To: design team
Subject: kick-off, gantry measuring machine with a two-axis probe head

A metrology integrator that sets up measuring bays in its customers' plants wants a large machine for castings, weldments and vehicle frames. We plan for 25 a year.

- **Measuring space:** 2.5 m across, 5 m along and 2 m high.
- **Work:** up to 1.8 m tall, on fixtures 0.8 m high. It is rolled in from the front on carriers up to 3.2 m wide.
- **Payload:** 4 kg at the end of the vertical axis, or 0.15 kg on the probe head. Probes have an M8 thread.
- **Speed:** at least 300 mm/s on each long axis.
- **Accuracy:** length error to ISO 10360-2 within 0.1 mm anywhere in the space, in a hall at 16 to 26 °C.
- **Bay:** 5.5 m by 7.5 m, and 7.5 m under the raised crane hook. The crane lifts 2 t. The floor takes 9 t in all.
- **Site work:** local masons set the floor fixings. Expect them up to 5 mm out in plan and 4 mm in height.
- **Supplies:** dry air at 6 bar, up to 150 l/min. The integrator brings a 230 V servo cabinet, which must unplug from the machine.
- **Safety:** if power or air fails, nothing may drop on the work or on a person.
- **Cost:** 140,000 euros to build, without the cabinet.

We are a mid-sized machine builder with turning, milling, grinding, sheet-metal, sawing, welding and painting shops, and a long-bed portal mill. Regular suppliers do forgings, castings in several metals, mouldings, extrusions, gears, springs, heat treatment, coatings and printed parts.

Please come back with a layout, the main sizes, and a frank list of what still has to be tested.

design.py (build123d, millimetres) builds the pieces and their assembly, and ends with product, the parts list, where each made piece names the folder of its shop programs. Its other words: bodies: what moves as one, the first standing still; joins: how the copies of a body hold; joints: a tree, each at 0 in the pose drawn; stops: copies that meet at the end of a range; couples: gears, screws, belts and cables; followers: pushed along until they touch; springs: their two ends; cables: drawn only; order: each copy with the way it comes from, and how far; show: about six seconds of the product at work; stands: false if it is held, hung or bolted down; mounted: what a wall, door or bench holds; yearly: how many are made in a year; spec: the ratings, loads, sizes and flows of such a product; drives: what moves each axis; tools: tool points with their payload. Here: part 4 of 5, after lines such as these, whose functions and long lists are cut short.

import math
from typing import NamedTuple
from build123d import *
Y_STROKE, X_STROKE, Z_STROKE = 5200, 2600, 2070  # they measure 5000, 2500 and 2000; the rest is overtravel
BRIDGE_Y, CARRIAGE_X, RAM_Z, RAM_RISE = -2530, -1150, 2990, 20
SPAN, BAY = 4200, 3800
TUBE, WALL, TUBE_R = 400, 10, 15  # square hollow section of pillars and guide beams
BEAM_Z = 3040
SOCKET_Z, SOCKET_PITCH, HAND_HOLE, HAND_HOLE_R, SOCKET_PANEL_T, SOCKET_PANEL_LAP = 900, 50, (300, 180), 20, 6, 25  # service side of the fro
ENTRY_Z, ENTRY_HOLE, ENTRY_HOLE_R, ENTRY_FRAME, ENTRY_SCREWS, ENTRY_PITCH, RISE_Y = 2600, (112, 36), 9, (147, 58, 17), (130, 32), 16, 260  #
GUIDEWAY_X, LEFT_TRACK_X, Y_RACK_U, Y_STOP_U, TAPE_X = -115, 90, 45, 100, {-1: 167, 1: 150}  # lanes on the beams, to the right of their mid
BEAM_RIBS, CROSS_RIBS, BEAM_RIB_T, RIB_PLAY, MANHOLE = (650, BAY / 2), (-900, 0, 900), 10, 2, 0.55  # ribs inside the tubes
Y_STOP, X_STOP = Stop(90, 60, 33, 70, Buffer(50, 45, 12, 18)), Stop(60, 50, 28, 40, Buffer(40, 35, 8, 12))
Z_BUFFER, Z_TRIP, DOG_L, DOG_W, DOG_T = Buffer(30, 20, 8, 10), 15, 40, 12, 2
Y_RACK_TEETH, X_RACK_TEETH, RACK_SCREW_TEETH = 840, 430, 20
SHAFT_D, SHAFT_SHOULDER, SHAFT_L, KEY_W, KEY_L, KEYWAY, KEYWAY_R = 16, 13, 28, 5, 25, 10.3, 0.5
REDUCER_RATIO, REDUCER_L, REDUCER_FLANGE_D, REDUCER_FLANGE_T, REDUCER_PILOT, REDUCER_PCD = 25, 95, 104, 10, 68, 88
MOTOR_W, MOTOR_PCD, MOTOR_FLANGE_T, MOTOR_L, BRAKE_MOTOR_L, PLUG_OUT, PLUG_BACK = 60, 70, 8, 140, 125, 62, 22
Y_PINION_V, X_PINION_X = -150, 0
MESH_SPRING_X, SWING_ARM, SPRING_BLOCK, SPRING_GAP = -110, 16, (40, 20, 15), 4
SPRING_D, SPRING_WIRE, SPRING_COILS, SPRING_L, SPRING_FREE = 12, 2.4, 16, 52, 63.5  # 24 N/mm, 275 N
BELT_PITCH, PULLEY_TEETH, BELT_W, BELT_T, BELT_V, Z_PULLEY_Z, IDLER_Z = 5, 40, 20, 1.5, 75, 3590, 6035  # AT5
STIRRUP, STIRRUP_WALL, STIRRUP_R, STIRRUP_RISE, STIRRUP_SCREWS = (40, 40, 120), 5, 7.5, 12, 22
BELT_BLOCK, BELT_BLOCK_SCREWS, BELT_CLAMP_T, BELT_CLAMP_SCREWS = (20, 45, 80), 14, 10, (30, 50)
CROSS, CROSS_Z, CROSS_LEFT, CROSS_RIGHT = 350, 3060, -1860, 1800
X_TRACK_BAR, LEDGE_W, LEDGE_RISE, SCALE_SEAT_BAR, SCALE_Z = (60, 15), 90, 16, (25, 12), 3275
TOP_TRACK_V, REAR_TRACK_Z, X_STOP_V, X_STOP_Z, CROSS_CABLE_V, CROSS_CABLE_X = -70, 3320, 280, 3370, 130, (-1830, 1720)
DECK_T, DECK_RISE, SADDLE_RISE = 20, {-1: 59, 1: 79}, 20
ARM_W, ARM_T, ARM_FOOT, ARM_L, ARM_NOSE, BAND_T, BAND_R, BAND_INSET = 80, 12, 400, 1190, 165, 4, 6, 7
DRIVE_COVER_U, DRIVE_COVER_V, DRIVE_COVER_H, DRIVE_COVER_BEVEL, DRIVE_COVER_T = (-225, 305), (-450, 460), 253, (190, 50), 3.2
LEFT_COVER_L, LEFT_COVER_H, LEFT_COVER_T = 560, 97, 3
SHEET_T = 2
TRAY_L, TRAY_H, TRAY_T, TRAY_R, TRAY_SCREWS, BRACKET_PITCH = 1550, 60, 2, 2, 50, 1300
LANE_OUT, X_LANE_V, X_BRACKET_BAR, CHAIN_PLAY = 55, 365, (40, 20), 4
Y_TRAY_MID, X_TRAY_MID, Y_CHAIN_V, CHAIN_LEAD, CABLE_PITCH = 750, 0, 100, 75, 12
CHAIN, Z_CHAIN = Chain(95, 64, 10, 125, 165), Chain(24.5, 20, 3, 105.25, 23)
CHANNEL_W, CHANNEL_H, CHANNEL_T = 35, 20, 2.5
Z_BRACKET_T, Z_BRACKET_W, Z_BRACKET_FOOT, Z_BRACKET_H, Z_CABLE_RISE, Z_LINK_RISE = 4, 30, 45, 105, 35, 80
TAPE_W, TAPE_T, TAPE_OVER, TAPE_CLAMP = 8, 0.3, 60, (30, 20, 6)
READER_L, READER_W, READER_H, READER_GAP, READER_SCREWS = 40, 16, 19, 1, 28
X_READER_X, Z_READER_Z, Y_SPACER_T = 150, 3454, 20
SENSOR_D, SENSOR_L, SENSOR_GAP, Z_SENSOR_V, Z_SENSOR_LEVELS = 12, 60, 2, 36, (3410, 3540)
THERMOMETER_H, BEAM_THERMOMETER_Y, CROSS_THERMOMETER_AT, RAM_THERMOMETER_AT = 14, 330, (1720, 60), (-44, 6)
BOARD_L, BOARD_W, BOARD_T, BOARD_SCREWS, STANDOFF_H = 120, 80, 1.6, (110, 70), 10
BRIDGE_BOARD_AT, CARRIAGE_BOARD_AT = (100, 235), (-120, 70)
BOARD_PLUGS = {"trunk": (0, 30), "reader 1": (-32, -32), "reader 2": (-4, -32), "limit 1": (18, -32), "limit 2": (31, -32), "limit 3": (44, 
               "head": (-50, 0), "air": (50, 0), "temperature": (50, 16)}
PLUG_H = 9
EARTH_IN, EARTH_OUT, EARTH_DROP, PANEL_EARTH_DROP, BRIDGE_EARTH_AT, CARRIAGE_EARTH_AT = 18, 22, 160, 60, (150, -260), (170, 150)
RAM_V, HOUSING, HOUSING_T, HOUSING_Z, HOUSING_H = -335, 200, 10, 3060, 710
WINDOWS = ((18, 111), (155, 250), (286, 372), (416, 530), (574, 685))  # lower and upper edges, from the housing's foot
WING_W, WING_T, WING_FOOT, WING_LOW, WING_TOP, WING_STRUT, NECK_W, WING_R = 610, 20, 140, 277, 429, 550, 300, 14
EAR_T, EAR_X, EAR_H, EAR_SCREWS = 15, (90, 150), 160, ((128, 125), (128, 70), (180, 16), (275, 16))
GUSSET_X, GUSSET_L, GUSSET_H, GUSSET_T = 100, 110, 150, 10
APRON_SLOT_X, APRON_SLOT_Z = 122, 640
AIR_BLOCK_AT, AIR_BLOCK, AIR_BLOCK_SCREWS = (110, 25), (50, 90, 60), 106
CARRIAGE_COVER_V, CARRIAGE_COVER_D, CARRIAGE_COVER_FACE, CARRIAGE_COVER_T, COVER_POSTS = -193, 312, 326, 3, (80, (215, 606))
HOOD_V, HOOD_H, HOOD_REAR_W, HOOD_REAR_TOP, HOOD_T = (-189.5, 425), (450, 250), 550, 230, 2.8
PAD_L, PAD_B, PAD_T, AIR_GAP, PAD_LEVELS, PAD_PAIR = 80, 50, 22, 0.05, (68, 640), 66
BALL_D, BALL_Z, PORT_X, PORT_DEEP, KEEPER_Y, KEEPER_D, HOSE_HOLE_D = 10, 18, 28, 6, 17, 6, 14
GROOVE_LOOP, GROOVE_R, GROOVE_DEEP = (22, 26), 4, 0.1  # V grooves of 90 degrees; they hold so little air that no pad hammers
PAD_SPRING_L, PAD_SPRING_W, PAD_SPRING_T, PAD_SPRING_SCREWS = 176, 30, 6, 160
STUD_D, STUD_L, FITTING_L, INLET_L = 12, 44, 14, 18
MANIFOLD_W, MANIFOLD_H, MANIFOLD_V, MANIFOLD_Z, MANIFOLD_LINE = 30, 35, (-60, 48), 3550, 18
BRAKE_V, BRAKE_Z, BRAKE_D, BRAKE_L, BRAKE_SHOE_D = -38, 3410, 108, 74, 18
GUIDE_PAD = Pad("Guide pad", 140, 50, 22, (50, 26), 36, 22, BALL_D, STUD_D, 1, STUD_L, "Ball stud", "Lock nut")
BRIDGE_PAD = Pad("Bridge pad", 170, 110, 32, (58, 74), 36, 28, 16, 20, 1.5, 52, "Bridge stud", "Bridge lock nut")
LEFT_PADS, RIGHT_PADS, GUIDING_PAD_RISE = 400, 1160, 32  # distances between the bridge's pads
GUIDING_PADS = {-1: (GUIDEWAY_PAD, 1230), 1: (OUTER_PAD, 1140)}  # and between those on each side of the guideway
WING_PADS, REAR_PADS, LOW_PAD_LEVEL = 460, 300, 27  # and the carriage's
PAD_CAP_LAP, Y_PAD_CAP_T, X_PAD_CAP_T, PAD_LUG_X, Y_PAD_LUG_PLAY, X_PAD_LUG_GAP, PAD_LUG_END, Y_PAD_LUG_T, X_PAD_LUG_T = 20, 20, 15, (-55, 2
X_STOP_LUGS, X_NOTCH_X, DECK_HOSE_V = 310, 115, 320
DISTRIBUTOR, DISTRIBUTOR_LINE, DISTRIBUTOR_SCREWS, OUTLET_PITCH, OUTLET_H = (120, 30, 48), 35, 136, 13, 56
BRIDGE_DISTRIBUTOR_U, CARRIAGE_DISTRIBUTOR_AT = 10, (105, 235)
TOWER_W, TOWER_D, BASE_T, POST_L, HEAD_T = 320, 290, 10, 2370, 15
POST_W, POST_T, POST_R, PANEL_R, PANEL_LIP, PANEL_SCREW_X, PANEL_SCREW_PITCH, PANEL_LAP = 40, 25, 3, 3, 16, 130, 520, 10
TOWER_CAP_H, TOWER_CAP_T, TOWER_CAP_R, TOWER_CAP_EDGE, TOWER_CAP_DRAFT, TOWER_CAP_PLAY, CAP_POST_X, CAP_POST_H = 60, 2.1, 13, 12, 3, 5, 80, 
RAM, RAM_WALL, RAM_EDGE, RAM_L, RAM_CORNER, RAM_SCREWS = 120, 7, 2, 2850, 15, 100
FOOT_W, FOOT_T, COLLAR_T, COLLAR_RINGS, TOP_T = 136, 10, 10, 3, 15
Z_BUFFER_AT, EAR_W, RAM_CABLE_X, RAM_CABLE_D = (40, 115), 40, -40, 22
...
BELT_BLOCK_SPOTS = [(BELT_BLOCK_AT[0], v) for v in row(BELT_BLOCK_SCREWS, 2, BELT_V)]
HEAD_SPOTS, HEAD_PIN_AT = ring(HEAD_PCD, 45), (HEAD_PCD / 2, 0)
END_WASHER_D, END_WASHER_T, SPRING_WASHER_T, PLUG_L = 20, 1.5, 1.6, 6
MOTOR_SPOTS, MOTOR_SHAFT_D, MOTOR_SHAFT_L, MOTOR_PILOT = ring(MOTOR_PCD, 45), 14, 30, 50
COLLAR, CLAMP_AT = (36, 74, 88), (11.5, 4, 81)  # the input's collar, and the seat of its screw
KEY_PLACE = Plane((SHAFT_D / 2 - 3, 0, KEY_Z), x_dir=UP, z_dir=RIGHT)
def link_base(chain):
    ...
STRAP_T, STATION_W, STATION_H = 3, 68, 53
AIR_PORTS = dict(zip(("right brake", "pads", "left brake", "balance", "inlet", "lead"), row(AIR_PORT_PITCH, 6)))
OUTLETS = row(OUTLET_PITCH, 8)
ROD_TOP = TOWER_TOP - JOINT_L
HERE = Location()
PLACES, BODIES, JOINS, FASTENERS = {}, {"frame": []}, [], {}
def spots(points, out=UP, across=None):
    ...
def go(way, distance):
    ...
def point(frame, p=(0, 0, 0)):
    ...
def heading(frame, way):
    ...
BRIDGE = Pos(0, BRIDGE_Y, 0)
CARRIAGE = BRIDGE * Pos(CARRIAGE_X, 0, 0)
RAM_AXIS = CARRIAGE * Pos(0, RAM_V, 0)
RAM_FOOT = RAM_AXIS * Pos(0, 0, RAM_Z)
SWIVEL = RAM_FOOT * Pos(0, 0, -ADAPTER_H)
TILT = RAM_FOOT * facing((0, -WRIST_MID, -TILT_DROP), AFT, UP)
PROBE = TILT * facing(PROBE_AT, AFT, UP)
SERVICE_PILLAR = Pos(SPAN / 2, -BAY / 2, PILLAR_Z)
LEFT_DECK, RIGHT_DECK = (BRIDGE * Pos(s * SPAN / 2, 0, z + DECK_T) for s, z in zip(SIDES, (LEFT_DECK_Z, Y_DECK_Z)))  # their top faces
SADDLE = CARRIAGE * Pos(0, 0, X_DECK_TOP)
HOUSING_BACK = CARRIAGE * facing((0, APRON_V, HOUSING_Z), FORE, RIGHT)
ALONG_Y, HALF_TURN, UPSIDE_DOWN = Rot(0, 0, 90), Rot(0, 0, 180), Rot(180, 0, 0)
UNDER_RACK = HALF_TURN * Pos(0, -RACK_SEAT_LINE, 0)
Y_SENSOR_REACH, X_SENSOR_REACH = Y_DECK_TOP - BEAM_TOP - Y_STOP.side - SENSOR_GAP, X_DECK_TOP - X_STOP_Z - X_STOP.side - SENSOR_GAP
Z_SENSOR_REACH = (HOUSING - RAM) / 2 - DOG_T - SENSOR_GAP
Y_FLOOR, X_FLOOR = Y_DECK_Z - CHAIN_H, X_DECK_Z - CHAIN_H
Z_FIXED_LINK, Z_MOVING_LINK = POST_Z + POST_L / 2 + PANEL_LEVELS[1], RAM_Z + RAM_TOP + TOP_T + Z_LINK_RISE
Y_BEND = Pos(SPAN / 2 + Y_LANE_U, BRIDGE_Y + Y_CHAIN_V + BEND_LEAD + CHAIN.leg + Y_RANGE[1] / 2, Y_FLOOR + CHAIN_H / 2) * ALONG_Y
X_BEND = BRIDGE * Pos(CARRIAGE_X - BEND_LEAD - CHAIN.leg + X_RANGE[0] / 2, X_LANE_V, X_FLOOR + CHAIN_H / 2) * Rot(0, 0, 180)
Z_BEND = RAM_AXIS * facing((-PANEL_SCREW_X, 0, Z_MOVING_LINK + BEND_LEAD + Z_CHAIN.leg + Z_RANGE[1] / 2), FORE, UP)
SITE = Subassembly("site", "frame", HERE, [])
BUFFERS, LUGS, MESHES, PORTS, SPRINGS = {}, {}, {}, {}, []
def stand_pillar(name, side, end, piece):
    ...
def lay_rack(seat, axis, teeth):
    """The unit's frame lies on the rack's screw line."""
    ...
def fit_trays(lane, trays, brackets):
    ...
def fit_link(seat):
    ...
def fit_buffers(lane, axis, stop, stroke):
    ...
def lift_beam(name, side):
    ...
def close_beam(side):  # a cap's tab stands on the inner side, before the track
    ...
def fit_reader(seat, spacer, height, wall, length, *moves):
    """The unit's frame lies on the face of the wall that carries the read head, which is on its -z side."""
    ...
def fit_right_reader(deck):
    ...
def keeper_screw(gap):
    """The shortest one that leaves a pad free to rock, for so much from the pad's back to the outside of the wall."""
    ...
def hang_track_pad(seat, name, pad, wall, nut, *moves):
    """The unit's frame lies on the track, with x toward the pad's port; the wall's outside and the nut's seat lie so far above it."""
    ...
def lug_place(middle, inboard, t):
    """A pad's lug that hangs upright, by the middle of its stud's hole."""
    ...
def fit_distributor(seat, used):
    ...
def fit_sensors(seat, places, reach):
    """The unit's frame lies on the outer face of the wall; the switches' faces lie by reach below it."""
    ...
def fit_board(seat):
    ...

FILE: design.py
def fit_drive(seat, axis, wheel, turn, motor, plug, screw_l):
    """The unit's frame lies under the reducer's flange; turn sets the wheel's teeth, and plug the motor's plug."""
    drive, turning = seat.aside(f"{axis} reducer"), f"{axis} {wheel.split()[-1].lower()}"
    output = drive.at(Rot(0, 0, turn), turning)
    shaft, hub = output.place("Reducer shaft"), drive.at(body=f"{axis} rotor").place("Reducer hub")
    drive.put(drive.place("Reducer") + shaft + hub)
    output.add("Key", Location(KEY_PLACE), go(RIGHT, 60))
    driver = output.add(wheel, Pos(0, 0, -SHAFT_SHOULDER), go(DOWN, 50))
    floor = PINION_FLOOR - SHAFT_SHOULDER
    output.add("End washer", facing((0, 0, floor), DOWN), go(DOWN, 20))
    output.screw(5, 12, [(0, 0, floor - END_WASHER_T)], DOWN)  # the key takes the torque; set with thread-locker
    seat.mount(drive, go(UP, 200))
    seat.screw(6, screw_l, at(REDUCER_FLANGE_T, ring(REDUCER_PCD, 0)))
    flange = seat.at(Pos(0, 0, REDUCER_L) * Rot(0, 0, plug))
    case, rotor = flange.place(motor), flange.at(body=f"{axis} rotor").place(motor + " rotor")
    flange.put(case + rotor, go(UP, 100))
    flange.screw(5, 20, at(MOTOR_FLANGE_T, MOTOR_SPOTS))
    seat.at(body=f"{axis} rotor").screw(4, 12, [CLAMP_AT], AFT)
    JOINS.append(hub + rotor + ["clamp"])
    MESHES[axis] = {"frame": seat.frame, "on": seat.body, "turning": turning, "wheel": driver[0], "reducer": hub + shaft, "motor": case + rotor}


def fit_swing_plate(seat, axis, deck):
    """The unit's frame lies on the deck, on the pinion's axis, and is turned as the rack."""
    seat.add("Spring block", Pos(MESH_SPRING_X, SPRING_BLOCK_Y, 0), go(UP, 30), weld=deck)
    seat.at(body=f"{axis} swing").add("Swing plate", HERE, go(UP, 30))
    seat.add("Pivot screw", spots(at(0, SWING_SPOTS)), go(UP, 40))


def fit_rack_drive(seat, axis, along, motor, plug):
    """In the frame of fit_swing_plate; along is the pinion's place on the rack."""
    fit_drive(seat.at(Pos(0, 0, SWING_T), f"{axis} swing"), axis, "Pinion", -90 - math.degrees((along - TOOTH / 2) / PINION_R), motor, plug, 20)
    arm = seat.at(facing((MESH_SPRING_X, MESH_SPRING_Y, MESH_SPRING_Z), AFT))
    spring = arm.add("Mesh spring", HERE, go(UP, 20))
    arm.add("Spring washer", Pos(0, 0, SPRING_L), go(UP, 20))
    arm.screw(6, 90, [(0, 0, SPRING_L + SPRING_WASHER_T)])  # sets the spring's length; set with thread-locker
    SPRINGS.append({"copy": spring[0], "from": [seat.body, point(arm.frame, (0, 0, SPRING_L))], "to": [f"{axis} swing", point(arm.frame)]})


def fit_cover(seat, piece, places, wall, *moves):
    seat.add(piece, HERE, *moves)
    for place in places:
        seat.at(place * TAB_SEAT).button(5, 10, [(0, 0, wall)])


LOW_TRACK_Z, X_RACK_Z = CROSS_Z + X_TRACK.width / 2, X_DECK_Z - DECK_RISE[1] + Y_RACK_SEAT.height  # both racks lie as far below their decks
END_NAMES, SIDE_NAMES = {-1: "front", 1: "rear"}, {-1: "left", 1: "right"}


def weld_cross_beam(bridge):
    """The cross beam with its tracks, one of them on its top; the rack, the stops and the trays are on its back."""
    tube = bridge.add("Cross beam", Pos(CROSS_MID, 0, CROSS_Z + CROSS / 2))
    bridge.add("Cross rib", spots([(x, 0, CROSS_Z + CROSS / 2) for x in CROSS_RIBS], RIGHT, AFT), go(RIGHT, CROSS_RIGHT - CROSS_RIBS[0] + 50), weld=tube)
    front, rear = (bridge.at(facing((CROSS_MID, s * CROSS / 2, 0), (0, s, 0), (-s, 0, 0))) for s in SIDES)
    front.add("Ledge", Pos(0, LEDGE_Z, 0), go(UP, 50), weld=tube)
    front.add("X track", Pos(0, LOW_TRACK_Z, 0), go(UP, 50), weld=tube)
    rear.add("X track", Pos(0, REAR_TRACK_Z, 0), go(UP, 50), weld=tube)
    bridge.add("X track", Pos(CROSS_MID, TOP_TRACK_V, CROSS_TOP), go(UP, 50), weld=tube)
    scale_seat = front.add("Scale seat", Pos(0, SCALE_Z, 0), go(UP, 50), weld=tube)
    bridge.add("X rack seat", Pos(X_PINION_X, X_RACK_V, X_RACK_Z - X_RACK_SEAT.height) * UNDER_RACK, go(AFT, 50), weld=tube)
    reach = (X_STROKE + X_STOP_LUGS) / 2 + X_STOP.length + X_STOP.buffer.height
    bridge.add("X stop arm", [Pos(s * reach, CROSS / 2, X_STOP_Z) for s in SIDES], go(AFT, 50), weld=tube)
    bridge.add("X tray bracket", spots([(x, CROSS / 2, X_FLOOR - TRAY_T) for x in X_BRACKETS], DOWN, LEFT), go(AFT, 50), weld=tube)
    return tube, scale_seat


def weld_bridge_ends(bridge, tube):
    left, right = (bridge.at(BRIDGE.inverse() * deck) for deck in (LEFT_DECK, RIGHT_DECK))
    cheek = bridge.add("Left cheek", facing((CROSS_LEFT - DECK_T, 0, CROSS_Z), RIGHT, AFT), go(LEFT, 50), weld=tube)
    left_deck = left.add("Left deck", Pos(0, 0, -DECK_T), go(UP, 50), weld=cheek)
    inner = bridge.add("Arm cheek", facing((CROSS_RIGHT, 0, CROSS_Z), RIGHT, AFT), go(RIGHT, 50), weld=tube)
    band = bridge.add("Arm band", Pos(CROSS_RIGHT + ARM_W / 2, 0, CROSS_Z), go(RIGHT, 80), weld=inner)
    outer = bridge.add("Arm cheek", facing((CROSS_RIGHT + ARM_W - ARM_T, 0, CROSS_Z), RIGHT, AFT), go(RIGHT, 50), weld=band)
    deck = right.add("Right deck", Pos(0, 0, -DECK_T), go(UP, 50), weld=inner + outer)
    LUGS["Y"] = 2 * right.add("Y stop block", Pos(Y_STOP_U, 0, -DECK_T) * ALONG_Y * UPSIDE_DOWN, go(DOWN, 500), weld=deck)
    lugs = [(GUIDEWAY_X + side * (GUIDEWAY.width / 2 + pad.t + Y_PAD_LUG_PLAY + Y_PAD_LUG_T / 2), apart / 2) for side, (pad, apart) in GUIDING_PADS.items()]
    for s in SIDES:
        right.add("Y pad cap", facing((GUIDEWAY_X, s * RIGHT_PADS / 2, 0), UP, (0, -s, 0)), go(UP, 50), weld=deck)
        right.add("Y pad lug", [lug_place((u, s * v, -DECK_T - Y_PAD_LUG_H), (0, -s, 0), Y_PAD_LUG_T) for u, v in lugs], go(DOWN, 500), weld=deck)
    left.add("Cover tab", LEFT_COVER_TABS, go(UP, 50), weld=left_deck)
    right.add("Cover tab", DRIVE_COVER_TABS, go(UP, 80), weld=deck)
    fit_swing_plate(right.at(Pos(*Y_PINION_AT) * ALONG_Y), "Y", deck)
    left.add("Grommet", spots(at(0, LEFT_CABLE_HOLES)), go(UP, 50), press=left_deck)
    right.add("Grommet", spots(at(0, RIGHT_CABLE_HOLES)), go(UP, 80), press=deck)
    right.add("Slot grommet", [facing((*Y_CHAIN_SLOT, 0), UP, AFT), Pos(*DROP_SLOT)], go(UP, 80), press=deck)
    return left, right


def fit_bridge_pads(left, right):  # four carry the bridge; two pairs, pressed on the guideway's sides with 1200 N, keep it square
    left_gap, right_gap = (DECK_RISE[s] + DECK_T - track.height for s, track in zip(SIDES, (LEFT_TRACK, GUIDEWAY)))
    for s, end in END_NAMES.items():
        hang_track_pad(left.at(facing((LEFT_TRACK_X, s * LEFT_PADS / 2, -left_gap), UP, (0, -s, 0))), f"{end} left", BRIDGE_PAD, left_gap, left_gap, go(DOWN, 500))
        cap = right_gap + Y_PAD_CAP_T
        hang_track_pad(right.at(facing((GUIDEWAY_X, s * RIGHT_PADS / 2, -right_gap), UP, (0, -s, 0))), f"{end} right", BRIDGE_PAD, cap, cap, go(DOWN, 500))
    for s, end in END_NAMES.items():
        for side, (pad, apart) in GUIDING_PADS.items():
            seat = right.at(facing((GUIDEWAY_X + side * GUIDEWAY.width / 2, s * apart / 2, -DECK_T - Y_PAD_LUG_H), (side, 0, 0), (0, -s, 0)))
            wall = pad.t + Y_PAD_LUG_PLAY + Y_PAD_LUG_T
            hang_track_pad(seat, f"{end} {SIDE_NAMES[side]} guide", pad, wall, wall, go(DOWN, 20), seat.toward(DOWN, 500))

def lower_bridge():
    bridge = SITE.aside("bridge", BRIDGE, "bridge")
    tube, scale_seat = weld_cross_beam(bridge)
    left, right = weld_bridge_ends(bridge, tube)
    lay_rack(bridge.at(Pos(X_PINION_X, X_RACK_V, X_RACK_Z)), "X", X_RACK_TEETH)
    scale = bridge.at(facing((CROSS_MID, -CROSS / 2 - SCALE_SEAT.height, SCALE_Z), FORE, RIGHT))
    scale.add("X scale", HERE, go(UP, 550), glue=scale_seat)
    scale.add("Scale clamp", [Pos(x, 0, 0) for x in row(X_TAPE_L + TAPE_CLAMP[0], 2)], go(UP, 550), glue=scale_seat)
    top = bridge.at(Pos(0, 0, CROSS_TOP))
    top.add("Grommet", [Pos(x, CROSS_CABLE_V, 0) for x in CROSS_CABLE_X], go(UP, 40), go(FORE, 900), press=tube)
    top.add("Thermometer", Pos(*CROSS_THERMOMETER_AT), go(UP, 65), go(FORE, 800))
    fit_buffers(bridge.at(Pos(0, X_STOP_V, X_STOP_Z)), "X", X_STOP, X_STROKE + X_STOP_LUGS)
    fit_trays(bridge.at(Pos(0, X_LANE_V, X_FLOOR)), X_TRAYS, X_BRACKETS)
    fit_link(right.at(Pos(Y_LANE_U, Y_CHAIN_V, -DECK_T) * ALONG_Y * UPSIDE_DOWN))
    fit_bridge_pads(left, right)
    fit_reader(left.at(Pos(SPACER_X[-1], 0, -DECK_T) * ALONG_Y), "Left reader spacer", LEFT_SPACER_H, DECK_T, 30, go(DOWN, 500))
    fit_right_reader(right)
    SITE.mount(bridge, go(UP, 600))
    right = SITE.at(RIGHT_DECK, "bridge")
    fit_rack_drive(right.at(Pos(*Y_PINION_AT) * ALONG_Y), "Y", BRIDGE_Y, "Servo motor", -90)
    fit_sensors(right, Y_SENSORS, Y_SENSOR_REACH)
    right.add("Earth stud", Pos(*BRIDGE_EARTH_AT), go(UP, 30))
    fit_board(right.at(Pos(*BRIDGE_BOARD_AT)))
    fit_distributor(right.at(Pos(*BRIDGE_DISTRIBUTOR_AT)), len(PORTS))
    SITE.at(body="Y chain").add("Chain bend", Y_BEND, go(UP, 500))
    SITE.at(body="X chain").add("Chain bend", X_BEND, go(UP, 500))


def build_carriage_frame(carriage):
    top, back = (carriage.at(CARRIAGE.inverse() * frame) for frame in (SADDLE, HOUSING_BACK))
    saddle = top.add("Saddle", Pos(0, 0, -DECK_T))
    for s in SIDES:
        ear = top.add("Saddle ear", facing((0, APRON_V + EAR_T / 2, 0), (0, -s, 0), (s, 0, 0)) * Pos(0, 0, -EAR_T / 2), go(UP, 50), weld=saddle)
        top.add("Gusset", facing((s * GUSSET_X - GUSSET_T / 2, APRON_V + EAR_T, 0), RIGHT, AFT), go(UP, 200), weld=saddle + ear)
    top.add("X pad cap", [facing((s * WING_PADS / 2, TOP_TRACK_V, 0), UP, (-s, 0, 0)) for s in SIDES], go(UP, 200), weld=saddle)
    LUGS["X"] = top.add("X stop block", [Pos(x, X_STOP_V, -DECK_T - X_STOP.side) for x in row(X_STOP_LUGS, 2)], go(DOWN, 50), weld=saddle)
    top.add("Cover tab", HOOD_TABS, go(UP, 200), weld=saddle)
    fit_swing_plate(top.at(Pos(*X_PINION_AT)), "X", saddle)
    top.add("Slot grommet", Pos(*X_CHAIN_SLOT), go(UP, 200), press=saddle)
    top.add("Grommet", spots(at(0, SADDLE_CABLE_HOLES)), go(UP, 200), press=saddle)
    housing = back.add("Ram housing", HERE, go(UP, 50))
    back.screw(10, 30, at(-EAR_T, EAR_SPOTS), DOWN)
    back.add("Slot grommet", spots([(s * APRON_SLOT_X, APRON_SLOT_Z, 0) for s in SIDES], DOWN, RIGHT), go(DOWN, 40), press=housing)
    roof = carriage.at(Pos(0, RAM_V, BASE_Z))
    base = roof.add("Tower base", HERE, go(UP, 50))
    roof.screw(8, 25, at(BASE_T, BASE_SCREWS))
    roof.add("Ram grommet", Pos(-APRON_SLOT_X, TOWER_CABLE_V, BASE_T), go(UP, 30), press=base)
    return top, back


def fit_carriage_pads(top, back):  # two carry the carriage, and three lie on the front tracks
    gap, out = X_DECK_TOP - CROSS_TOP - X_TRACK.height, -APRON_V - TRACK_V
    for s, side in SIDE_NAMES.items():
        cap = gap + X_PAD_CAP_T
        hang_track_pad(top.at(facing((s * WING_PADS / 2, TOP_TRACK_V, -gap), UP, (-s, 0, 0))), f"top {side}", GUIDE_PAD, cap, cap, go(DOWN, 500))
    for (s, side), spot in zip(SIDE_NAMES.items(), WING_PAD_SPOTS):
        seat = back.at(facing((*spot, -out), UP, (-s, 0, 0)))
        hang_track_pad(seat, f"wing {side}", GUIDE_PAD, out + WING_T, out + WING_SEAT_Z, go(DOWN, 30), seat.toward(DOWN, 450))
    hang_track_pad(back.at(facing((0, LOW_PAD_LEVEL, -out), UP, LEFT)), "low", GUIDE_PAD, out + WING_T, 0, go(DOWN, 700))  # its stud is set with thread-locker


def fit_rear_pads(saddle):  # they close the carriage round the beam, and press it on the front tracks with 1200 N each
    for s, side in SIDE_NAMES.items():
        lug, wall = saddle.aside(f"{side} pad lug", Pos(s * REAR_PADS / 2, 0, REAR_TRACK_Z - X_DECK_TOP)), X_PAD_LUG_GAP + X_PAD_LUG_T
        lug.add("X pad lug", lug_place((0, X_PAD_LUG_V, 0), (-s, 0, 0), X_PAD_LUG_T))
        hang_track_pad(lug.at(facing((0, TRACK_V, 0), AFT, (-s, 0, 0))), f"back {side}", GUIDE_PAD, wall, wall, go(DOWN, 30))
        saddle.mount(lug, go(DOWN, 400))
        saddle.screw(8, 35, at(0, X_PAD_LUG_SCREWS[s]))


def pad_seat(axis, face, level):
    """A frame on the film of air, with z away from the ram and x toward the other level."""
    return axis.at(facing(go(face, PAD_FACE) + go(UP, HOUSING_Z + level), face, UP if level == PAD_LEVELS[0] else DOWN))


def hang_pads(seat, face, wall, *moves):
    """Studs in a wall whose outside lies so far from the ram's axis, a pad on each ball, and the screws that keep the pads there."""
    for y in PADS[face]:
        spot = seat.at(Pos(0, y, 0))
        spot.add("Ball stud", Pos(0, 0, BALL_Z), go(UP, 70))
        spot.add("Lock nut", Pos(0, 0, wall - PAD_FACE), go(UP, 40))
        pad = spot.aside(f"air pad {len(PLACES['Ball stud'])}")
        body = pad.add("Air pad", HERE)
        pad.add("Air jet", spots(at(GROOVE_DEEP, JETS)), go(DOWN, 15), glue=body)
        pad.add("Gallery plug", facing(PAD_PLUG, RIGHT), go(RIGHT, 20))
        pad.add("Air fitting", Pos(PAD_PORT), go(UP, 20))
        spot.mount(pad, *moves)
        spot.add(keeper_screw(wall - PAD_FACE - PAD_T), Pos(0, KEEPER_Y, PAD_T), go(UP, 60))


def fit_fixed_pads(axis):  # they go in through the front windows, and set the ram upright
    for level, s in zip(PAD_LEVELS, SIDES):
        hang_pads(pad_seat(axis, AFT, level), AFT, HOUSING / 2 - HOUSING_T + DECK_T, go(DOWN, 250))
        hang_pads(pad_seat(axis, LEFT, level), LEFT, HOUSING / 2, go(DOWN, 50), go((0, s, 0), 200))


def fit_sprung_pads(axis):  # they go on once the ram is in
    outside = HOUSING / 2 + PAD_SPRING_T
    for level in PAD_LEVELS:
        for face, piece in ((FORE, "Front pad spring"), (RIGHT, "Side pad spring")):
            seat = pad_seat(axis, face, level)
            unit = seat.aside(f"{piece.lower()} {level}")
            unit.add(piece, Pos(0, 0, HOUSING / 2 - PAD_FACE))
            hang_pads(unit, face, outside, go(DOWN, 50))
            seat.mount(unit, go(UP, 300))
            seat.screw(6, 16, [(0, y, outside - PAD_FACE) for y in row(PAD_SPRING_SCREWS, 2)])


def build_ram(axis):
    ram = axis.aside("ram", Pos(0, 0, RAM_Z), "ram")
    tube = ram.add("Ram", Pos(0, 0, FOOT_T))
    ram.add("Z scale", facing((0, -RAM / 2, Z_READER_Z - RAM_Z - RAM_RISE + Z_STROKE / 2), FORE, UP), go(FORE, 30), glue=tube)
    ram.add("Trip dog", spots([(RAM / 2, Z_SENSOR_V, z) for z in DOG_LEVELS], RIGHT, UP), go(RIGHT, 20), glue=tube)
    top = ram.aside("counterbalance", Pos(0, 0, RAM_TOP))
    plate = top.add("Ram top", HERE)
    top.add("Ram grommet", Pos(RAM_CABLE_X, 0, TOP_T), go(UP, 30), press=plate)
    top.add("Belt block", Pos(*BELT_BLOCK_AT, TOP_T), go(UP, 30))
    top.screw(5, 25, at(0, BELT_BLOCK_SPOTS), DOWN)
    hanger = top.at(Pos(0, 0, ROD_TOP - RAM_Z - RAM_TOP), "carriage")
    top.put(top.place("Cylinder barrel") + hanger.place("Cylinder rod"), go(DOWN, 320))
    top.add("Nose nut", Pos(0, 0, TOP_T), go(UP, 320))
    hanger.add("Floating joint", Pos(0, 0, JOINT_L), go(UP, 40))
    bracket = top.at(Pos(-PANEL_SCREW_X, Z_BRACKET_V, TOP_T))
    angle = bracket.add("Z chain bracket", HERE, go(UP, 320))
    bracket.add("Ram grommet", facing((0, 0, Z_CABLE_RISE), FORE), go(FORE, 30), press=angle)
    bracket.screw(4, 12, at(Z_BRACKET_T, Z_BRACKET_SPOTS))
    link = bracket.at(facing((0, 0, Z_LINK_RISE), FORE, UP))
    link.add("Z chain end", HERE, go(UP, 60))
    link.button(4, 8, [(0, 0, link_base(Z_CHAIN))])
    ram.mount(top, go(UP, BARREL_L + 50))
    ram.screw(6, 30, at(RAM_TOP + TOP_T, RAM_SPOTS))
    return ram


def build_tower(axis):
    middle = axis.at(Pos(0, 0, POST_Z + POST_L / 2))
    for x, v in POSTS:
        s = 1 if v > 0 else -1
        post = middle.aside(f"post {x:.0f} {v:.0f}")
        post.add("Tower post", Pos(x, v, 0) * Rot(0, 0, 0 if x > 0 else 180))
        if x < 0:
            face = post.at(Pos(-PANEL_SCREW_X, v - s * POST_T / 2, 0) * Rot(0, 0, 90 + 90 * s))
            face.add("Chain guide", HERE, go(AFT, 40))
            face.button(4, 10, [(0, CHANNEL_T, z) for z in PANEL_LEVELS if s < 0 or z != PANEL_LEVELS[1]], AFT)
            if s > 0:
                link = face.at(facing((0, CHANNEL_T, PANEL_LEVELS[1]), AFT, UP))
                link.add("Z chain end", HERE, go(UP, 40))
                link.button(4, 16, [(0, 0, link_base(Z_CHAIN))])
        middle.mount(post, go((0, s, 0), 150))
    axis.screw(8, 30, at(BASE_Z, POSTS), DOWN)
    axis.at(axis.frame.inverse(), "Z chain").add("Z chain bend", Z_BEND, go(UP, 300))
    head = axis.at(Pos(0, 0, TOWER_TOP))
    head.add("Tower head", HERE, go(UP, 60))
    head.screw(8, 35, at(HEAD_T, POSTS))
    head.add("Hanger nut", Pos(0, 0, HEAD_T), go(UP, 30))


def fit_belt(axis):
    hub = axis.at(facing((PULLEY_R, BELT_V, IDLER_Z), AFT, UP))
    unit = hub.aside("idler")
    unit.at(hub.frame.inverse() * axis.frame).add("Idler stirrup", Pos(PULLEY_R, BELT_V, IDLER_Z + STIRRUP_RISE))
    unit.put(unit.place("Idler sleeve") + unit.at(body="Z idler").place("Idler"), go(AFT, 70))
    unit.screw(10, 55, [(0, 0, STIRRUP[1] / 2)])
    unit.add("Hanger nut", facing((0, 0, -STIRRUP[1] / 2), DOWN), go(DOWN, 30))
    axis.mount(unit, go(AFT, 200))
    axis.screw(6, 70, at(TOWER_TOP + HEAD_T, STIRRUP_SPOTS))
    belt = axis.place("Belt", [facing((PULLEY_R, BELT_V, (Z_PULLEY_Z + IDLER_Z) / 2), AFT, UP)])
    axis.steps.append({"put": belt, "in_place": "threaded"})
    block = axis.at(facing((BELT_BACK_X, BELT_V, RAM_Z + RAM_TOP + TOP_T + BELT_BLOCK[2] / 2), RIGHT, AFT), "ram")
    block.add("Belt clamp", HERE, go(UP, 20), go(RIGHT, 150))
    block.screw(5, 20, at(BELT_CLAMP_T, corners(*BELT_CLAMP_SCREWS)))


def close_tower(axis):
    middle = axis.at(Pos(0, 0, POST_Z + POST_L / 2))
    for s in SIDES:
        side = middle.at(facing((s * INNER_W / 2, 0, 0), (s, 0, 0), UP))
        side.add("Tower side", HERE, go(UP, 50))
        side.button(4, 10, at(SHEET_T, TOWER_SIDE_SPOTS))
    for s in SIDES:
        panel = middle.at(facing((0, s * INNER_D / 2, 0), (0, s, 0), (-s, 0, 0)))
        panel.add("Tower panel", HERE, go(UP, 30))
        panel.button(4, 8, at(SHEET_T, TOWER_PANEL_SPOTS))
    head = axis.at(Pos(0, 0, TOWER_TOP + HEAD_T))
    head.add("Cap standoff", spots(at(0, CAP_POSTS)), go(UP, 30))
    head.add("Tower cap", Pos(0, 0, CAP_POST_H + TOWER_CAP_T - TOWER_CAP_H), go(UP, 100))
    head.button(5, 10, at(CAP_POST_H + TOWER_CAP_T, CAP_POSTS))


def fit_air(axis):
    wall = axis.at(Pos(-HOUSING / 2, 0, MANIFOLD_Z))
    manifold = wall.aside("manifold")
    manifold.add("Manifold", HERE)
    for way, ports in ((DOWN, MANIFOLD_PORTS[:len(HOSE_PORTS)]), (UP, MANIFOLD_PORTS[len(HOSE_PORTS):])):
        manifold.add("Air fitting", spots(ports, way, RIGHT), go(way, 20))
    manifold.add("Air elbow", facing(MANIFOLD_INLET, AFT, UP), go(AFT, 20))
    wall.mount(manifold, go(LEFT, 250))
    wall.screw(4, 40, MANIFOLD_SPOTS, LEFT)
    for s in SIDES:
        brake = axis.at(facing((s * HOUSING / 2, BRAKE_V, BRAKE_Z), (s, 0, 0), (0, s, 0)))
        brake.put(brake.place("Ram brake") + brake.place("Ram brake shoe"), go(UP, 260))


def lower_carriage():
    carriage = SITE.aside("carriage", CARRIAGE, "carriage")
    axis = carriage.at(Pos(0, RAM_V, 0))
    top, back = build_carriage_frame(carriage)
    bridge_pads = len(PORTS)
    fit_carriage_pads(top, back)
    fit_fixed_pads(axis)
    fit_reader(axis.at(facing((0, HOUSING_T - HOUSING / 2, Z_READER_Z), FORE, DOWN)), "Z reader spacer", Z_SPACER_H, HOUSING_T, 30, go(DOWN, 60), go(LEFT, 450))
    fit_reader(carriage.at(facing((X_READER_X, APRON_V, SCALE_Z), FORE, LEFT)), "X reader spacer", X_SPACER_H, WING_SEAT_Z, 45, go(DOWN, 700))
    BUFFERS["Z"] = axis.add("Z buffer", spots(at(POST_Z, Z_BUFFERS)), go(UP, 40))
    axis.mount(build_ram(axis), go(UP, 900))
    fit_sprung_pads(axis)
    fit_drive(carriage.at(facing((PULLEY_R, APRON_V, Z_PULLEY_Z), AFT, UP)), "Z", "Belt pulley", 0, "Brake motor", 0, 25)
    fit_air(axis)
    fit_sensors(axis.at(facing((HOUSING / 2, 0, 0), RIGHT, AFT)), [(Z_SENSOR_V, z) for z in Z_SENSOR_LEVELS], Z_SENSOR_REACH)
    build_tower(axis)
    fit_belt(axis)
    fit_link(carriage.at(Pos(0, X_LANE_V, X_DECK_Z) * UPSIDE_DOWN))
    SITE.mount(carriage, go(FORE, 6), go(UP, 800))
    saddle = SITE.at(SADDLE, "carriage")
    fit_rear_pads(saddle)
    fit_rack_drive(saddle.at(Pos(*X_PINION_AT)), "X", CARRIAGE_X, "Brake motor", 0)
    fit_sensors(saddle, X_SENSORS, X_SENSOR_REACH)
    saddle.add("Earth stud", Pos(*CARRIAGE_EARTH_AT), go(UP, 30))
    fit_board(saddle.at(Pos(*CARRIAGE_BOARD_AT)))
    saddle.add("Air block", Pos(*AIR_BLOCK_AT), go(UP, 300))
    saddle.screw(5, 12, at(STRAP_T, AIR_BLOCK_SPOTS))
    fit_distributor(saddle.at(Pos(*CARRIAGE_DISTRIBUTOR_AT) * ALONG_Y), len(PORTS) - bridge_pads)


def hang_head():
    head = SITE.aside("probe head", SWIVEL, "ram")
    head.add("Head adapter", HERE)
    tilting = SWIVEL.inverse() * TILT
    head.put(head.place("Head neck") + head.at(tilting, "wrist").place("Wrist") + head.at(tilting, "probe").place("Probe holder"), go(DOWN, 40))
    head.screw(4, 16, at(ADAPTER_FLOOR, HEAD_SPOTS))
    foot = head.at(Pos(0, 0, ADAPTER_H))
    plate = foot.add("Ram foot", HERE, go(UP, 30))
    foot.screw(5, 20, at(FOOT_T, ADAPTER_SPOTS))
    foot.add("Thermometer", Pos(*RAM_THERMOMETER_AT, FOOT_T), go(UP, 30))
    for k in range(COLLAR_RINGS):
        plate = foot.add("Ram collar", Pos(0, 0, FOOT_T + k * COLLAR_T), go(UP, 50), glue=plate)
    SITE.mount(head, go(DOWN, 150))
    SITE.at(RAM_FOOT, "ram").screw(6, 25, at(0, RAM_SPOTS), DOWN)
    probe = SITE.at(PROBE, "probe")
    probe.add("Probe", HERE, go(UP, 30))
    probe.add("Stylus", Pos(0, 0, PROBE_L), go(UP, 20))


def fit_covers():
    close_tower(SITE.at(RAM_AXIS, "carriage"))
    back, front = SITE.at(HOUSING_BACK, "carriage"), SITE.at(CARRIAGE * facing((0, CARRIAGE_COVER_V, HOUSING_Z), FORE, RIGHT), "carriage")
    back.add("Cover standoff", spots(at(FRONT_Z, COVER_POST_SPOTS)), go(UP, 30))
    front.add("Carriage cover", HERE, go(UP, 350))
    front.button(5, 10, at(COVER_FRONT_Z, COVER_POST_SPOTS))
    fit_cover(SITE.at(SADDLE, "carriage"), "Hood", HOOD_TABS, HOOD_T, go(AFT, 5), go(UP, 450), go(AFT, 700))
    fit_cover(SITE.at(RIGHT_DECK, "bridge"), "Drive cover", DRIVE_COVER_TABS, DRIVE_COVER_T, go(UP, 300))
    fit_cover(SITE.at(LEFT_DECK, "bridge"), "Left cover", LEFT_COVER_TABS, LEFT_COVER_T, go(UP, 100))
    for s in SIDES:
        close_beam(s)


stand_pillar("front left pillar", -1, -1, "Front pillar")
stand_pillar("front right pillar", 1, -1, "Service pillar")
stand_pillar("rear left pillar", -1, 1, "Rear pillar")
stand_pillar("rear right pillar", 1, 1, "Rear pillar")
lift_beam("right guide beam", 1)
lift_beam("left guide beam", -1)
lower_bridge()
lower_carriage()
hang_head()
fit_covers()


# ---------------------------------------------------------------- cables and hoses
def lay(body, frame, d, *corners_):
    """The points of a cable that runs from corner to corner, and bends round each."""
    points = [Vector(p) for p in corners_]
    ways = [(b - a).normalized() for a, b in zip(points, points[1:])]
    marks = [(points[0], ways[0])]
    for p, before, after in zip(points[1:-1], ways, ways[1:]):
        reach = BEND * d * math.tan(math.radians(before.get_angle(after)) / 2)
        marks += [(p - before * reach, before), (p + after * reach, after)]
    marks.append((points[-1], ways[-1]))
    marks = [m for m, following in zip(marks, marks[1:]) if (following[0] - m[0]).length > 1] + marks[-1:]
    return [[body, point(frame, p), heading(frame, way)] for p, way in marks]


def round_bend(body, frame, chain, lane, angles=range(0, 181, 45)):
    """A cable's points in a chain's bend, from the fixed run to the moving one."""
    turns = [(math.sin(math.radians(a)), math.cos(math.radians(a))) for a in angles]
    return [[body, point(frame, (chain.radius * s, lane, -chain.radius * c)), heading(frame, (c, 0, s))] for s, c in turns]


def cable(d, *stretches, finish="black rubber"):
    return {"d": d, "finish": finish, "through": [p for stretch in stretches for p in stretch]}


def plug_of(board, name):
    return board[0] + BOARD_PLUGS[name][0], board[1] + BOARD_PLUGS[name][1]


def down_to(spot, level, end=STANDOFF_H + BOARD_T + PLUG_H):
    return (*spot, level), (*spot, end)


SERVO, AIR = "#e07820 plastic", "#2f7fd0 plastic"
UNDER_DECK, CHAIN_RISE = -DECK_T - CHAIN.height / 2, CHAIN_LEAD + 4  # a chain's cables run under its deck, and rise beyond its end
LEAD_H, TRUNK_H, HOOD_WAY_H = 45, 65, 90
Y_PLUG_H, X_PLUG_H = (SWING_T + REDUCER_L + length - PLUG_BACK for length in (MOTOR_L, BRAKE_MOTOR_L))

SOCKET_BACKS = [(x, TUBE / 2 + SOCKET_PANEL_T - SOCKET_IN, SOCKET_PANEL_AT[2]) for x in SOCKET_X]


def up_the_pillar(start, x):
    """From the inside of the pillar's rear wall, up, and out through the cable entry."""
    (a, _, low), high = start, ENTRY_AT[2]
    return start, (a, TUBE / 4, low), (a, TUBE / 4, high - 700), (x, TUBE / 4, high - 200), (x, TUBE / 4, high), (x, RISE_Y, high)


def up_to_bridge(k):
    """From a socket, or from the air unit, up the pillar, past the beam into the tray, and through the Y chain."""
    x, high, lane, tray = ENTRY_X[k], ENTRY_AT[2], Y_LANE_U + Y_LANES[k], Y_FLOOR + CHAIN.height / 2 - PILLAR_Z
    return (lay("frame", SERVICE_PILLAR, POWER_D, *up_the_pillar(SOCKET_BACKS[k] if k else AIR_UNIT_AT, x), (x, RISE_Y, high + 60), (lane, RISE_Y, high + 280),
                (lane, RISE_Y, tray), (lane, Y_BRACKETS[ANCHOR] + BAY / 2, tray))
            + round_bend("Y chain", Y_BEND, CHAIN, -Y_LANES[k]))


def on_bridge(k, *onward):
    u = Y_LANE_U + Y_LANES[k]
    return lay("bridge", RIGHT_DECK, POWER_D, (u, Y_CHAIN_V, UNDER_DECK), (u, Y_CHAIN_V - CHAIN_RISE, UNDER_DECK), (u, Y_CHAIN_V - CHAIN_RISE, onward[0][2]), *onward)


def to_carriage(k, level, rise, *onward):
    """The points of a cable from the drop behind the cross beam, through the X chain and onto the saddle."""
    v, tray = X_LANE_V + X_LANES[k], X_FLOOR + CHAIN.height / 2 - Y_DECK_TOP
    return ([(DROP_U, v, level), (DROP_U, v, tray), (X_BRACKETS[ANCHOR] - SPAN / 2, v, tray)],
            round_bend("X chain", X_BEND, CHAIN, -X_LANES[k]) + lay("carriage", SADDLE, POWER_D, (0, v, UNDER_DECK), (CHAIN_RISE, v, UNDER_DECK), (CHAIN_RISE, v, rise), *onward))


def through_both_chains(k, rise, *onward):
    drop, rest = to_carriage(k, HOOD_WAY_H, rise, *onward)
    return up_to_bridge(k) + on_bridge(k, (Y_LANE_U + Y_LANES[k], X_LANE_V + X_LANES[k], HOOD_WAY_H), *drop) + rest


def air_port(name):
    return AIR_BLOCK_AT[0], AIR_BLOCK_AT[1] + AIR_PORTS[name]


def air_supply():
    """From the air unit to the bridge's distributor, on to the carriage's, and to the air block."""
    (u, v), (x, y), h, end, high = BRIDGE_DISTRIBUTOR_AT, CARRIAGE_DISTRIBUTOR_AT, DISTRIBUTOR_LINE, DISTRIBUTOR[0] / 2 - 8, AIR_PORT_H + 42
    drop, rest = to_carriage(0, h, h, (x, y + end + 35, h), (x, y + end, h))
    return [cable(POWER_D, up_to_bridge(0), on_bridge(0, (Y_LANE_U + Y_LANES[0], v, h), (u + end, v, h)), finish=AIR),
            cable(POWER_D, lay("bridge", RIGHT_DECK, POWER_D, (u - end, v, h), *drop), rest, finish=AIR),
            cable(POWER_D, lay("carriage", SADDLE, POWER_D, (x, y - end, h), *down_to((x, y - end - 55), h, high), *down_to(air_port("inlet"), high, AIR_PORT_H)), finish=AIR)]


def main_cables():
    y_motor, x_motor = (Y_PINION_AT[0] + PLUG_OUT, Y_PINION_V, Y_PLUG_H), (X_PINION_X + PLUG_OUT, X_PINION_AT[1], X_PLUG_H)
    z_motor, z_plug = (PULLEY_R, APRON_V + REDUCER_L + BRAKE_MOTOR_L - PLUG_BACK), Z_PULLEY_Z + PLUG_OUT - X_DECK_TOP
    trunk, upper_trunk = plug_of(BRIDGE_BOARD_AT, "trunk"), plug_of(CARRIAGE_BOARD_AT, "trunk")
    return [cable(POWER_D, through_both_chains(1, TRUNK_H, (upper_trunk[0], X_LANE_V + X_LANES[1], TRUNK_H), *down_to(upper_trunk, TRUNK_H))),
            cable(POWER_D, through_both_chains(2, HOOD_WAY_H, (x_motor[0] + 40, X_LANE_V - 30, X_PLUG_H), (x_motor[0] + 40, *x_motor[1:]), x_motor), finish=SERVO),
            cable(POWER_D, through_both_chains(3, HOOD_WAY_H, (z_motor[0], 60, z_plug + 45), *down_to(z_motor, z_plug + 45, z_plug)), finish=SERVO),
            cable(POWER_D, up_to_bridge(4), on_bridge(4, (Y_LANE_U + Y_LANES[4], trunk[1], TRUNK_H), *down_to(trunk, TRUNK_H))),
            cable(POWER_D, up_to_bridge(5), on_bridge(5, (Y_LANE_U + Y_LANES[5], Y_PINION_V, Y_PLUG_H - 70), (y_motor[0] + 40, *y_motor[1:]), y_motor), finish=SERVO)]


def pillar_leads():
    """The stop button's and the air unit's leads to the stop socket, and the beam's thermometer to spare pins of the bridge's trunk socket."""
    (x, y, z), (a, b, c), sensor = SOCKET_BACKS[0], SOCKET_BACKS[4], BEAM_Z - THERMOMETER_H - PILLAR_Z
    return [*[cable(LEAD_D, lay("frame", SERVICE_PILLAR, LEAD_D, start, (start[0], y - 40, start[2]), (x + s, y - 40, z + 100), (x + s, y - 40, z), (x + s, y, z)))
              for start, s in ((STATION_AT, -3), (tuple(Vector(AIR_UNIT_AT) + go(DOWN, 8)), 3))],
            cable(THIN_LEAD_D, lay("frame", SERVICE_PILLAR, THIN_LEAD_D, *up_the_pillar((a - 7, b, c), ENTRY_X[-1]), (ENTRY_X[-1], RISE_Y, sensor - 250),
                                   *down_to((ENTRY_X[-1], BEAM_THERMOMETER_Y), sensor - 150, sensor)))]


def earth_leads():
    """From the earth pin of a servo socket or of a motor's plug to a stud on the frame, the bridge and the carriage; and from the socket panel's stud to the frame's."""
    (x, y, z), off = PILLAR_EARTH_AT, POWER_D / 2 + LEAD_D
    u, level, shank = SOCKET_X[3], SOCKET_PANEL_AT[2] - PANEL_EARTH_DROP, y - EARTH_IN + 3
    y_plug, x_plug = (Y_PINION_AT[0] + PLUG_OUT, Y_PINION_V - off), (X_PINION_X + PLUG_OUT, X_PINION_AT[1] - off)
    ways = [("frame", SERVICE_PILLAR, (x, y - EARTH_IN, z), (x, y - 50, z), (x, y - 50, z + EARTH_DROP - off), (x, SOCKET_BACKS[2][1], z + EARTH_DROP - off)),
            ("frame", SERVICE_PILLAR, (u, y + SOCKET_PANEL_T - EARTH_IN, level), (u, y - 50, level), (u, y - 50, z), (u, shank, z), (x - 3, shank, z)),
            ("bridge", RIGHT_DECK, *at(Y_PLUG_H, [y_plug, (y_plug[0] + 25, y_plug[1])]), *down_to(BRIDGE_EARTH_AT, HOOD_WAY_H, EARTH_OUT)),
            ("carriage", SADDLE, *at(X_PLUG_H, [x_plug, (x_plug[0] + 25, x_plug[1])]), *down_to(CARRIAGE_EARTH_AT, HOOD_WAY_H, EARTH_OUT))]
    return [cable(LEAD_D, lay(body, frame, LEAD_D, *way), finish="#8fb020 plastic") for body, frame, *way in ways]


def switch_leads(body, frame, board, places, reach):
    top = SENSOR_L - reach
    return [cable(LEAD_D, lay(body, frame, LEAD_D, (*p, top), (*p, level), *down_to(plug_of(board, f"limit {k + 1}"), level)))
            for k, (p, level) in enumerate(zip(places, (LEAD_H + 16, LEAD_H + 10)))]


def through_cross_beam(lane, level):
    """Corners from above the right deck, down into the cross beam, through its ribs and up onto the left deck."""
    (left, right), (a, b), middle = (x - SPAN / 2 for x in CROSS_CABLE_X), lane, CROSS_Z + CROSS / 2 - Y_DECK_TOP
    return [*down_to((right + a, CROSS_CABLE_V + b), level, middle + 3 * a), (right - 300, 3 * b, middle + 3 * a), (left + 300, 3 * b, middle + 3 * a),
            *down_to((left + a, CROSS_CABLE_V + b), LEFT_DECK_Z - Y_DECK_Z + LEAD_H + 2 * b, middle + 3 * a)[::-1]]


BUNDLE = [(-2.2, -2.2), (2.2, -2.2), (-2.2, 2.2), (2.2, 2.2)]  # the places of four thin leads or hoses in a grommet


def bridge_leads():
    sensor = (CROSS_THERMOMETER_AT[0] - SPAN / 2, CROSS_THERMOMETER_AT[1])
    drop = (DROP_U + BUNDLE[3][0], CROSS_CABLE_V + BUNDLE[3][1])

    def from_reader(s, level):
        u, v, low = (s - 1) * SPAN / 2 + READER_CABLE_AT[s][0], READER_CABLE_AT[s][1], BEAM_TOP + Y_READER_AT[s][1] - Y_DECK_TOP
        return (u, READER_L / 2, low), (u, v, low), (u, v, level)

    def to_board(plug, level):
        return (0, CROSS_CABLE_V, level), *down_to(plug_of(BRIDGE_BOARD_AT, plug), level)

    across = through_cross_beam(BUNDLE[2], LEAD_H - 6)[::-1]
    return [cable(LEAD_D, lay("bridge", RIGHT_DECK, LEAD_D, *from_reader(1, LEAD_H), *down_to(plug_of(BRIDGE_BOARD_AT, "reader 1"), LEAD_H))),
            cable(LEAD_D, lay("bridge", RIGHT_DECK, LEAD_D, *from_reader(-1, across[0][2]), *across, *to_board("reader 2", LEAD_H - 6))),
            cable(THIN_LEAD_D, lay("bridge", RIGHT_DECK, THIN_LEAD_D, *down_to(sensor, CROSS_TOP + THERMOMETER_H - Y_DECK_TOP, -60), *down_to(drop, -60, LEAD_H + 4),
                                   *to_board("temperature", LEAD_H + 4))),
            *switch_leads("bridge", RIGHT_DECK, BRIDGE_BOARD_AT, Y_SENSORS, Y_SENSOR_REACH)]


def track_hoses(body, frame, outlet, ways):
    """From the outlets of a distributor, by the corners that ways gives for each pad, into the pads' fittings."""
    hoses = []
    for x, (name, way) in zip(OUTLETS, ways.items()):
        port = [point(frame.inverse() * PORTS[name], (0, 0, FITTING_L + lead)) for lead in (16, -4)]
        hoses.append(cable(PAD_HOSE_D, lay(body, frame, PAD_HOSE_D - 0.7, *down_to(outlet(x), OUTLET_H + 16, OUTLET_H - 4)[::-1], *way(port[0]), *port), finish=AIR))
    return hoses


def bridge_hoses():
    high, under = OUTLET_H + 16, (BEAM_TOP + GUIDEWAY.height + Y_DECK_Z) / 2 - Y_DECK_TOP

    def to_left(lane):
        hole, across = (LEFT_TRACK_X - SPAN + lane[0], lane[0]), through_cross_beam(lane, high)
        return lambda port: [(DROP_U + 60, CROSS_CABLE_V + 120 + lane[0], high), *across, *down_to(hole, across[-1][2], port[2])]

    def to_right(s, lane):
        hole = (GUIDEWAY_X + lane[0], s * DECK_HOSE_V + lane[1])
        return lambda port: [(hole[0], DECK_HOSE_V + 40, high), *down_to(hole, high - 30 + 2 * lane[1], under), (port[0], s * (DECK_HOSE_V + 80), under)]

    ways = {f"{end} left": to_left(lane) for end, lane in zip(END_NAMES.values(), BUNDLE)}
    ways.update({f"{end} {name}": to_right(s, lane) for s, end in END_NAMES.items() for name, lane in zip(("left guide", "right guide", "right"), BUNDLE)})
    return track_hoses("bridge", RIGHT_DECK, lambda u: (BRIDGE_DISTRIBUTOR_AT[0] + u, BRIDGE_DISTRIBUTOR_AT[1]), ways)


def carriage_hoses():
    (x, y), high = CARRIAGE_DISTRIBUTOR_AT, OUTLET_H + 16

    def forward(s, lane):
        """Past the air block, and along the saddle's middle."""
        return [(x - 45 + 5 * lane, y - 95, high), (20 * s + 5 * lane, 0, high - 40)]

    def to_top(s):
        return lambda port: [*forward(s, 0), (s * (X_NOTCH_X - 30), port[1], high - 40), (port[0], port[1], high - 40)]

    def to_front(s, lane, above=0):
        hole = (FRONT_WAYS[s][0] + lane, FRONT_WAYS[s][1])
        return lambda port: [*forward(s, lane / 2.2), (hole[0], hole[1] + 80, high - 40), *down_to(hole, high - 40, port[2] + above)]

    def to_back(s):
        over = [] if s > 0 else [(x - 45, y - 110, high), (-x, y - 110, high - 20)]
        return lambda port: [*over, *down_to(REAR_WAYS[s], high - 40, -70), (port[0], REAR_WAYS[s][1], -70), (*port[:2], port[2] + 30)]

    ways = {"low": to_front(-1, 2.2, 60), "wing left": to_front(-1, -2.2), "wing right": to_front(1, 2.2), "top left": to_top(-1), "top right": to_top(1),
            "back left": to_back(-1), "back right": to_back(1)}
    return track_hoses("carriage", SADDLE, lambda v: (x, y + v), ways)


SLOT_LEVELS = row(22, 3, HOUSING_Z + APRON_SLOT_Z - X_DECK_TOP)  # three layers of cables pass the apron's slots


def carriage_leads():
    def run(d, *corners_, **look):
        return cable(d, lay("carriage", SADDLE, d, *corners_), **look)

    def plug(name, level=LEAD_H):
        return down_to(plug_of(CARRIAGE_BOARD_AT, name), level)

    scale_v, scale_h, way_x = APRON_V + X_SPACER_H + READER_H / 2, SCALE_Z - X_DECK_TOP, FRONT_WAYS[1][0] - 2.2
    reader_v, reader_h = RAM_V - RAM / 2 - READER_GAP - READER_H / 2, Z_READER_Z - READER_L / 2 - X_DECK_TOP
    window_v, window_h = RAM_V + 38, HOUSING_Z + sum(WINDOWS[1]) / 2 - X_DECK_TOP
    outside, slot = HOUSING / 2 + BRAKE_PORT[0], APRON_SLOT_X
    low, middle, _ = SLOT_LEVELS
    switch_x, switch_v = RAM / 2 + DOG_T + SENSOR_GAP + SENSOR_L, RAM_V + Z_SENSOR_V
    brake_v, elbow_v = RAM_V + BRAKE_V, RAM_V + MANIFOLD_V[1] + ELBOW_OUT
    elbow_x = -HOUSING / 2 - MANIFOLD_LINE
    return [run(LEAD_D, (X_READER_X - READER_L / 2, scale_v, scale_h), (way_x, scale_v, scale_h), (way_x, scale_v, LEAD_H), (0, 70, LEAD_H), *plug("reader 1")),
            run(LEAD_D, (0, reader_v, reader_h), (0, reader_v, window_h), (-75, reader_v, window_h), (-75, window_v, window_h),
                (-outside, window_v, window_h), (-outside, window_v, low), (-slot, APRON_V - 50, low), (-slot, -20, low), *plug("reader 2", 70)),
            *[run(LEAD_D, (switch_x, switch_v, z - X_DECK_TOP), *down_to((outside + 5 - 5 * s, switch_v), z - X_DECK_TOP, low), (slot - 4 * s, APRON_V - 35, low),
                  (slot - 4 * s, APRON_V + 40, low), (95 - 4 * s, 60, low), *plug(name, 76 + 6 * s)) for s, z, name in zip(SIDES, Z_SENSOR_LEVELS, ("limit 3", "limit 4"))],
            run(LEAD_D, *down_to(air_port("lead"), 90, AIR_PORT_H)[::-1], (60, 110, 70), *plug("air", 60)),
            *[run(HOSE_D, (s * outside, brake_v, BRAKE_Z + BRAKE_PORT[1] - X_DECK_TOP), (s * outside, brake_v, middle), (lane, APRON_V - 50, middle), (lane, APRON_V + behind, middle),
                  *down_to(air_port(port), middle, AIR_PORT_H), finish=AIR) for s, lane, behind, port in ((-1, -slot - 7, 80, "left brake"), (1, slot, 40, "right brake"))],
            run(MAIN_HOSE_D, (elbow_x, elbow_v, MANIFOLD_Z + ELBOW_UP - X_DECK_TOP), (elbow_x, elbow_v, middle), (elbow_x, APRON_V + 60, middle),
                *down_to(air_port("pads"), middle, AIR_PORT_H), finish=AIR),
            *switch_leads("carriage", SADDLE, CARRIAGE_BOARD_AT, X_SENSORS, X_SENSOR_REACH)]


def to_ram(d, lane, start, drop, *end, **look):
    """From under the hood, up the tower, through the Z chain and down into the ram."""
    high, slot, guide, base = SLOT_LEVELS[2], lane - APRON_SLOT_X, lane - PANEL_SCREW_X, POST_Z - X_DECK_TOP
    over = RAM_TOP + TOP_T + Z_CABLE_RISE - 1
    return cable(d, lay("carriage", SADDLE, d, *start, (slot, RAM_V + TOWER_CABLE_V, high), (slot, RAM_V + TOWER_CABLE_V, base + 40),
                        (guide, RAM_V + Z_RUN_V, base + 200), (guide, RAM_V + Z_RUN_V, Z_FIXED_LINK - X_DECK_TOP)),
                 round_bend("Z chain", Z_BEND, Z_CHAIN, -lane),
                 lay("ram", RAM_FOOT, d, (guide, -Z_RUN_V, Z_MOVING_LINK - RAM_Z), (guide, -Z_RUN_V, over), (guide, -Z_RUN_V / 2, over), (*drop, over), *end), **look)


def ram_cables():
    high, head, hose = SLOT_LEVELS[2], (RAM_CABLE_X - 6, 0), (BARREL_PORT[0], 0)

    def from_board(plug, lane):
        return [*down_to(plug_of(CARRIAGE_BOARD_AT, plug), 70)[::-1], (-APRON_SLOT_X + lane, 60, high - 60), (-APRON_SLOT_X + lane, -60, high)]

    return [to_ram(HEAD_CABLE_D, -5, from_board("head", -5), head, (*head, 300), *down_to((0, 0), 100, HEAD_SOCKET_H - ADAPTER_H)),
            to_ram(THIN_LEAD_D, -0.5, from_board("temperature", -0.5), RAM_THERMOMETER_AT, (*RAM_THERMOMETER_AT, FOOT_T + THERMOMETER_H)),
            to_ram(HOSE_D, 4.5, [*down_to(air_port("balance"), high, AIR_PORT_H)[::-1], (4.5 - APRON_SLOT_X, APRON_V + 60, high)], hose, (*hose, RAM_TOP + BARREL_PORT[1]), finish=AIR)]
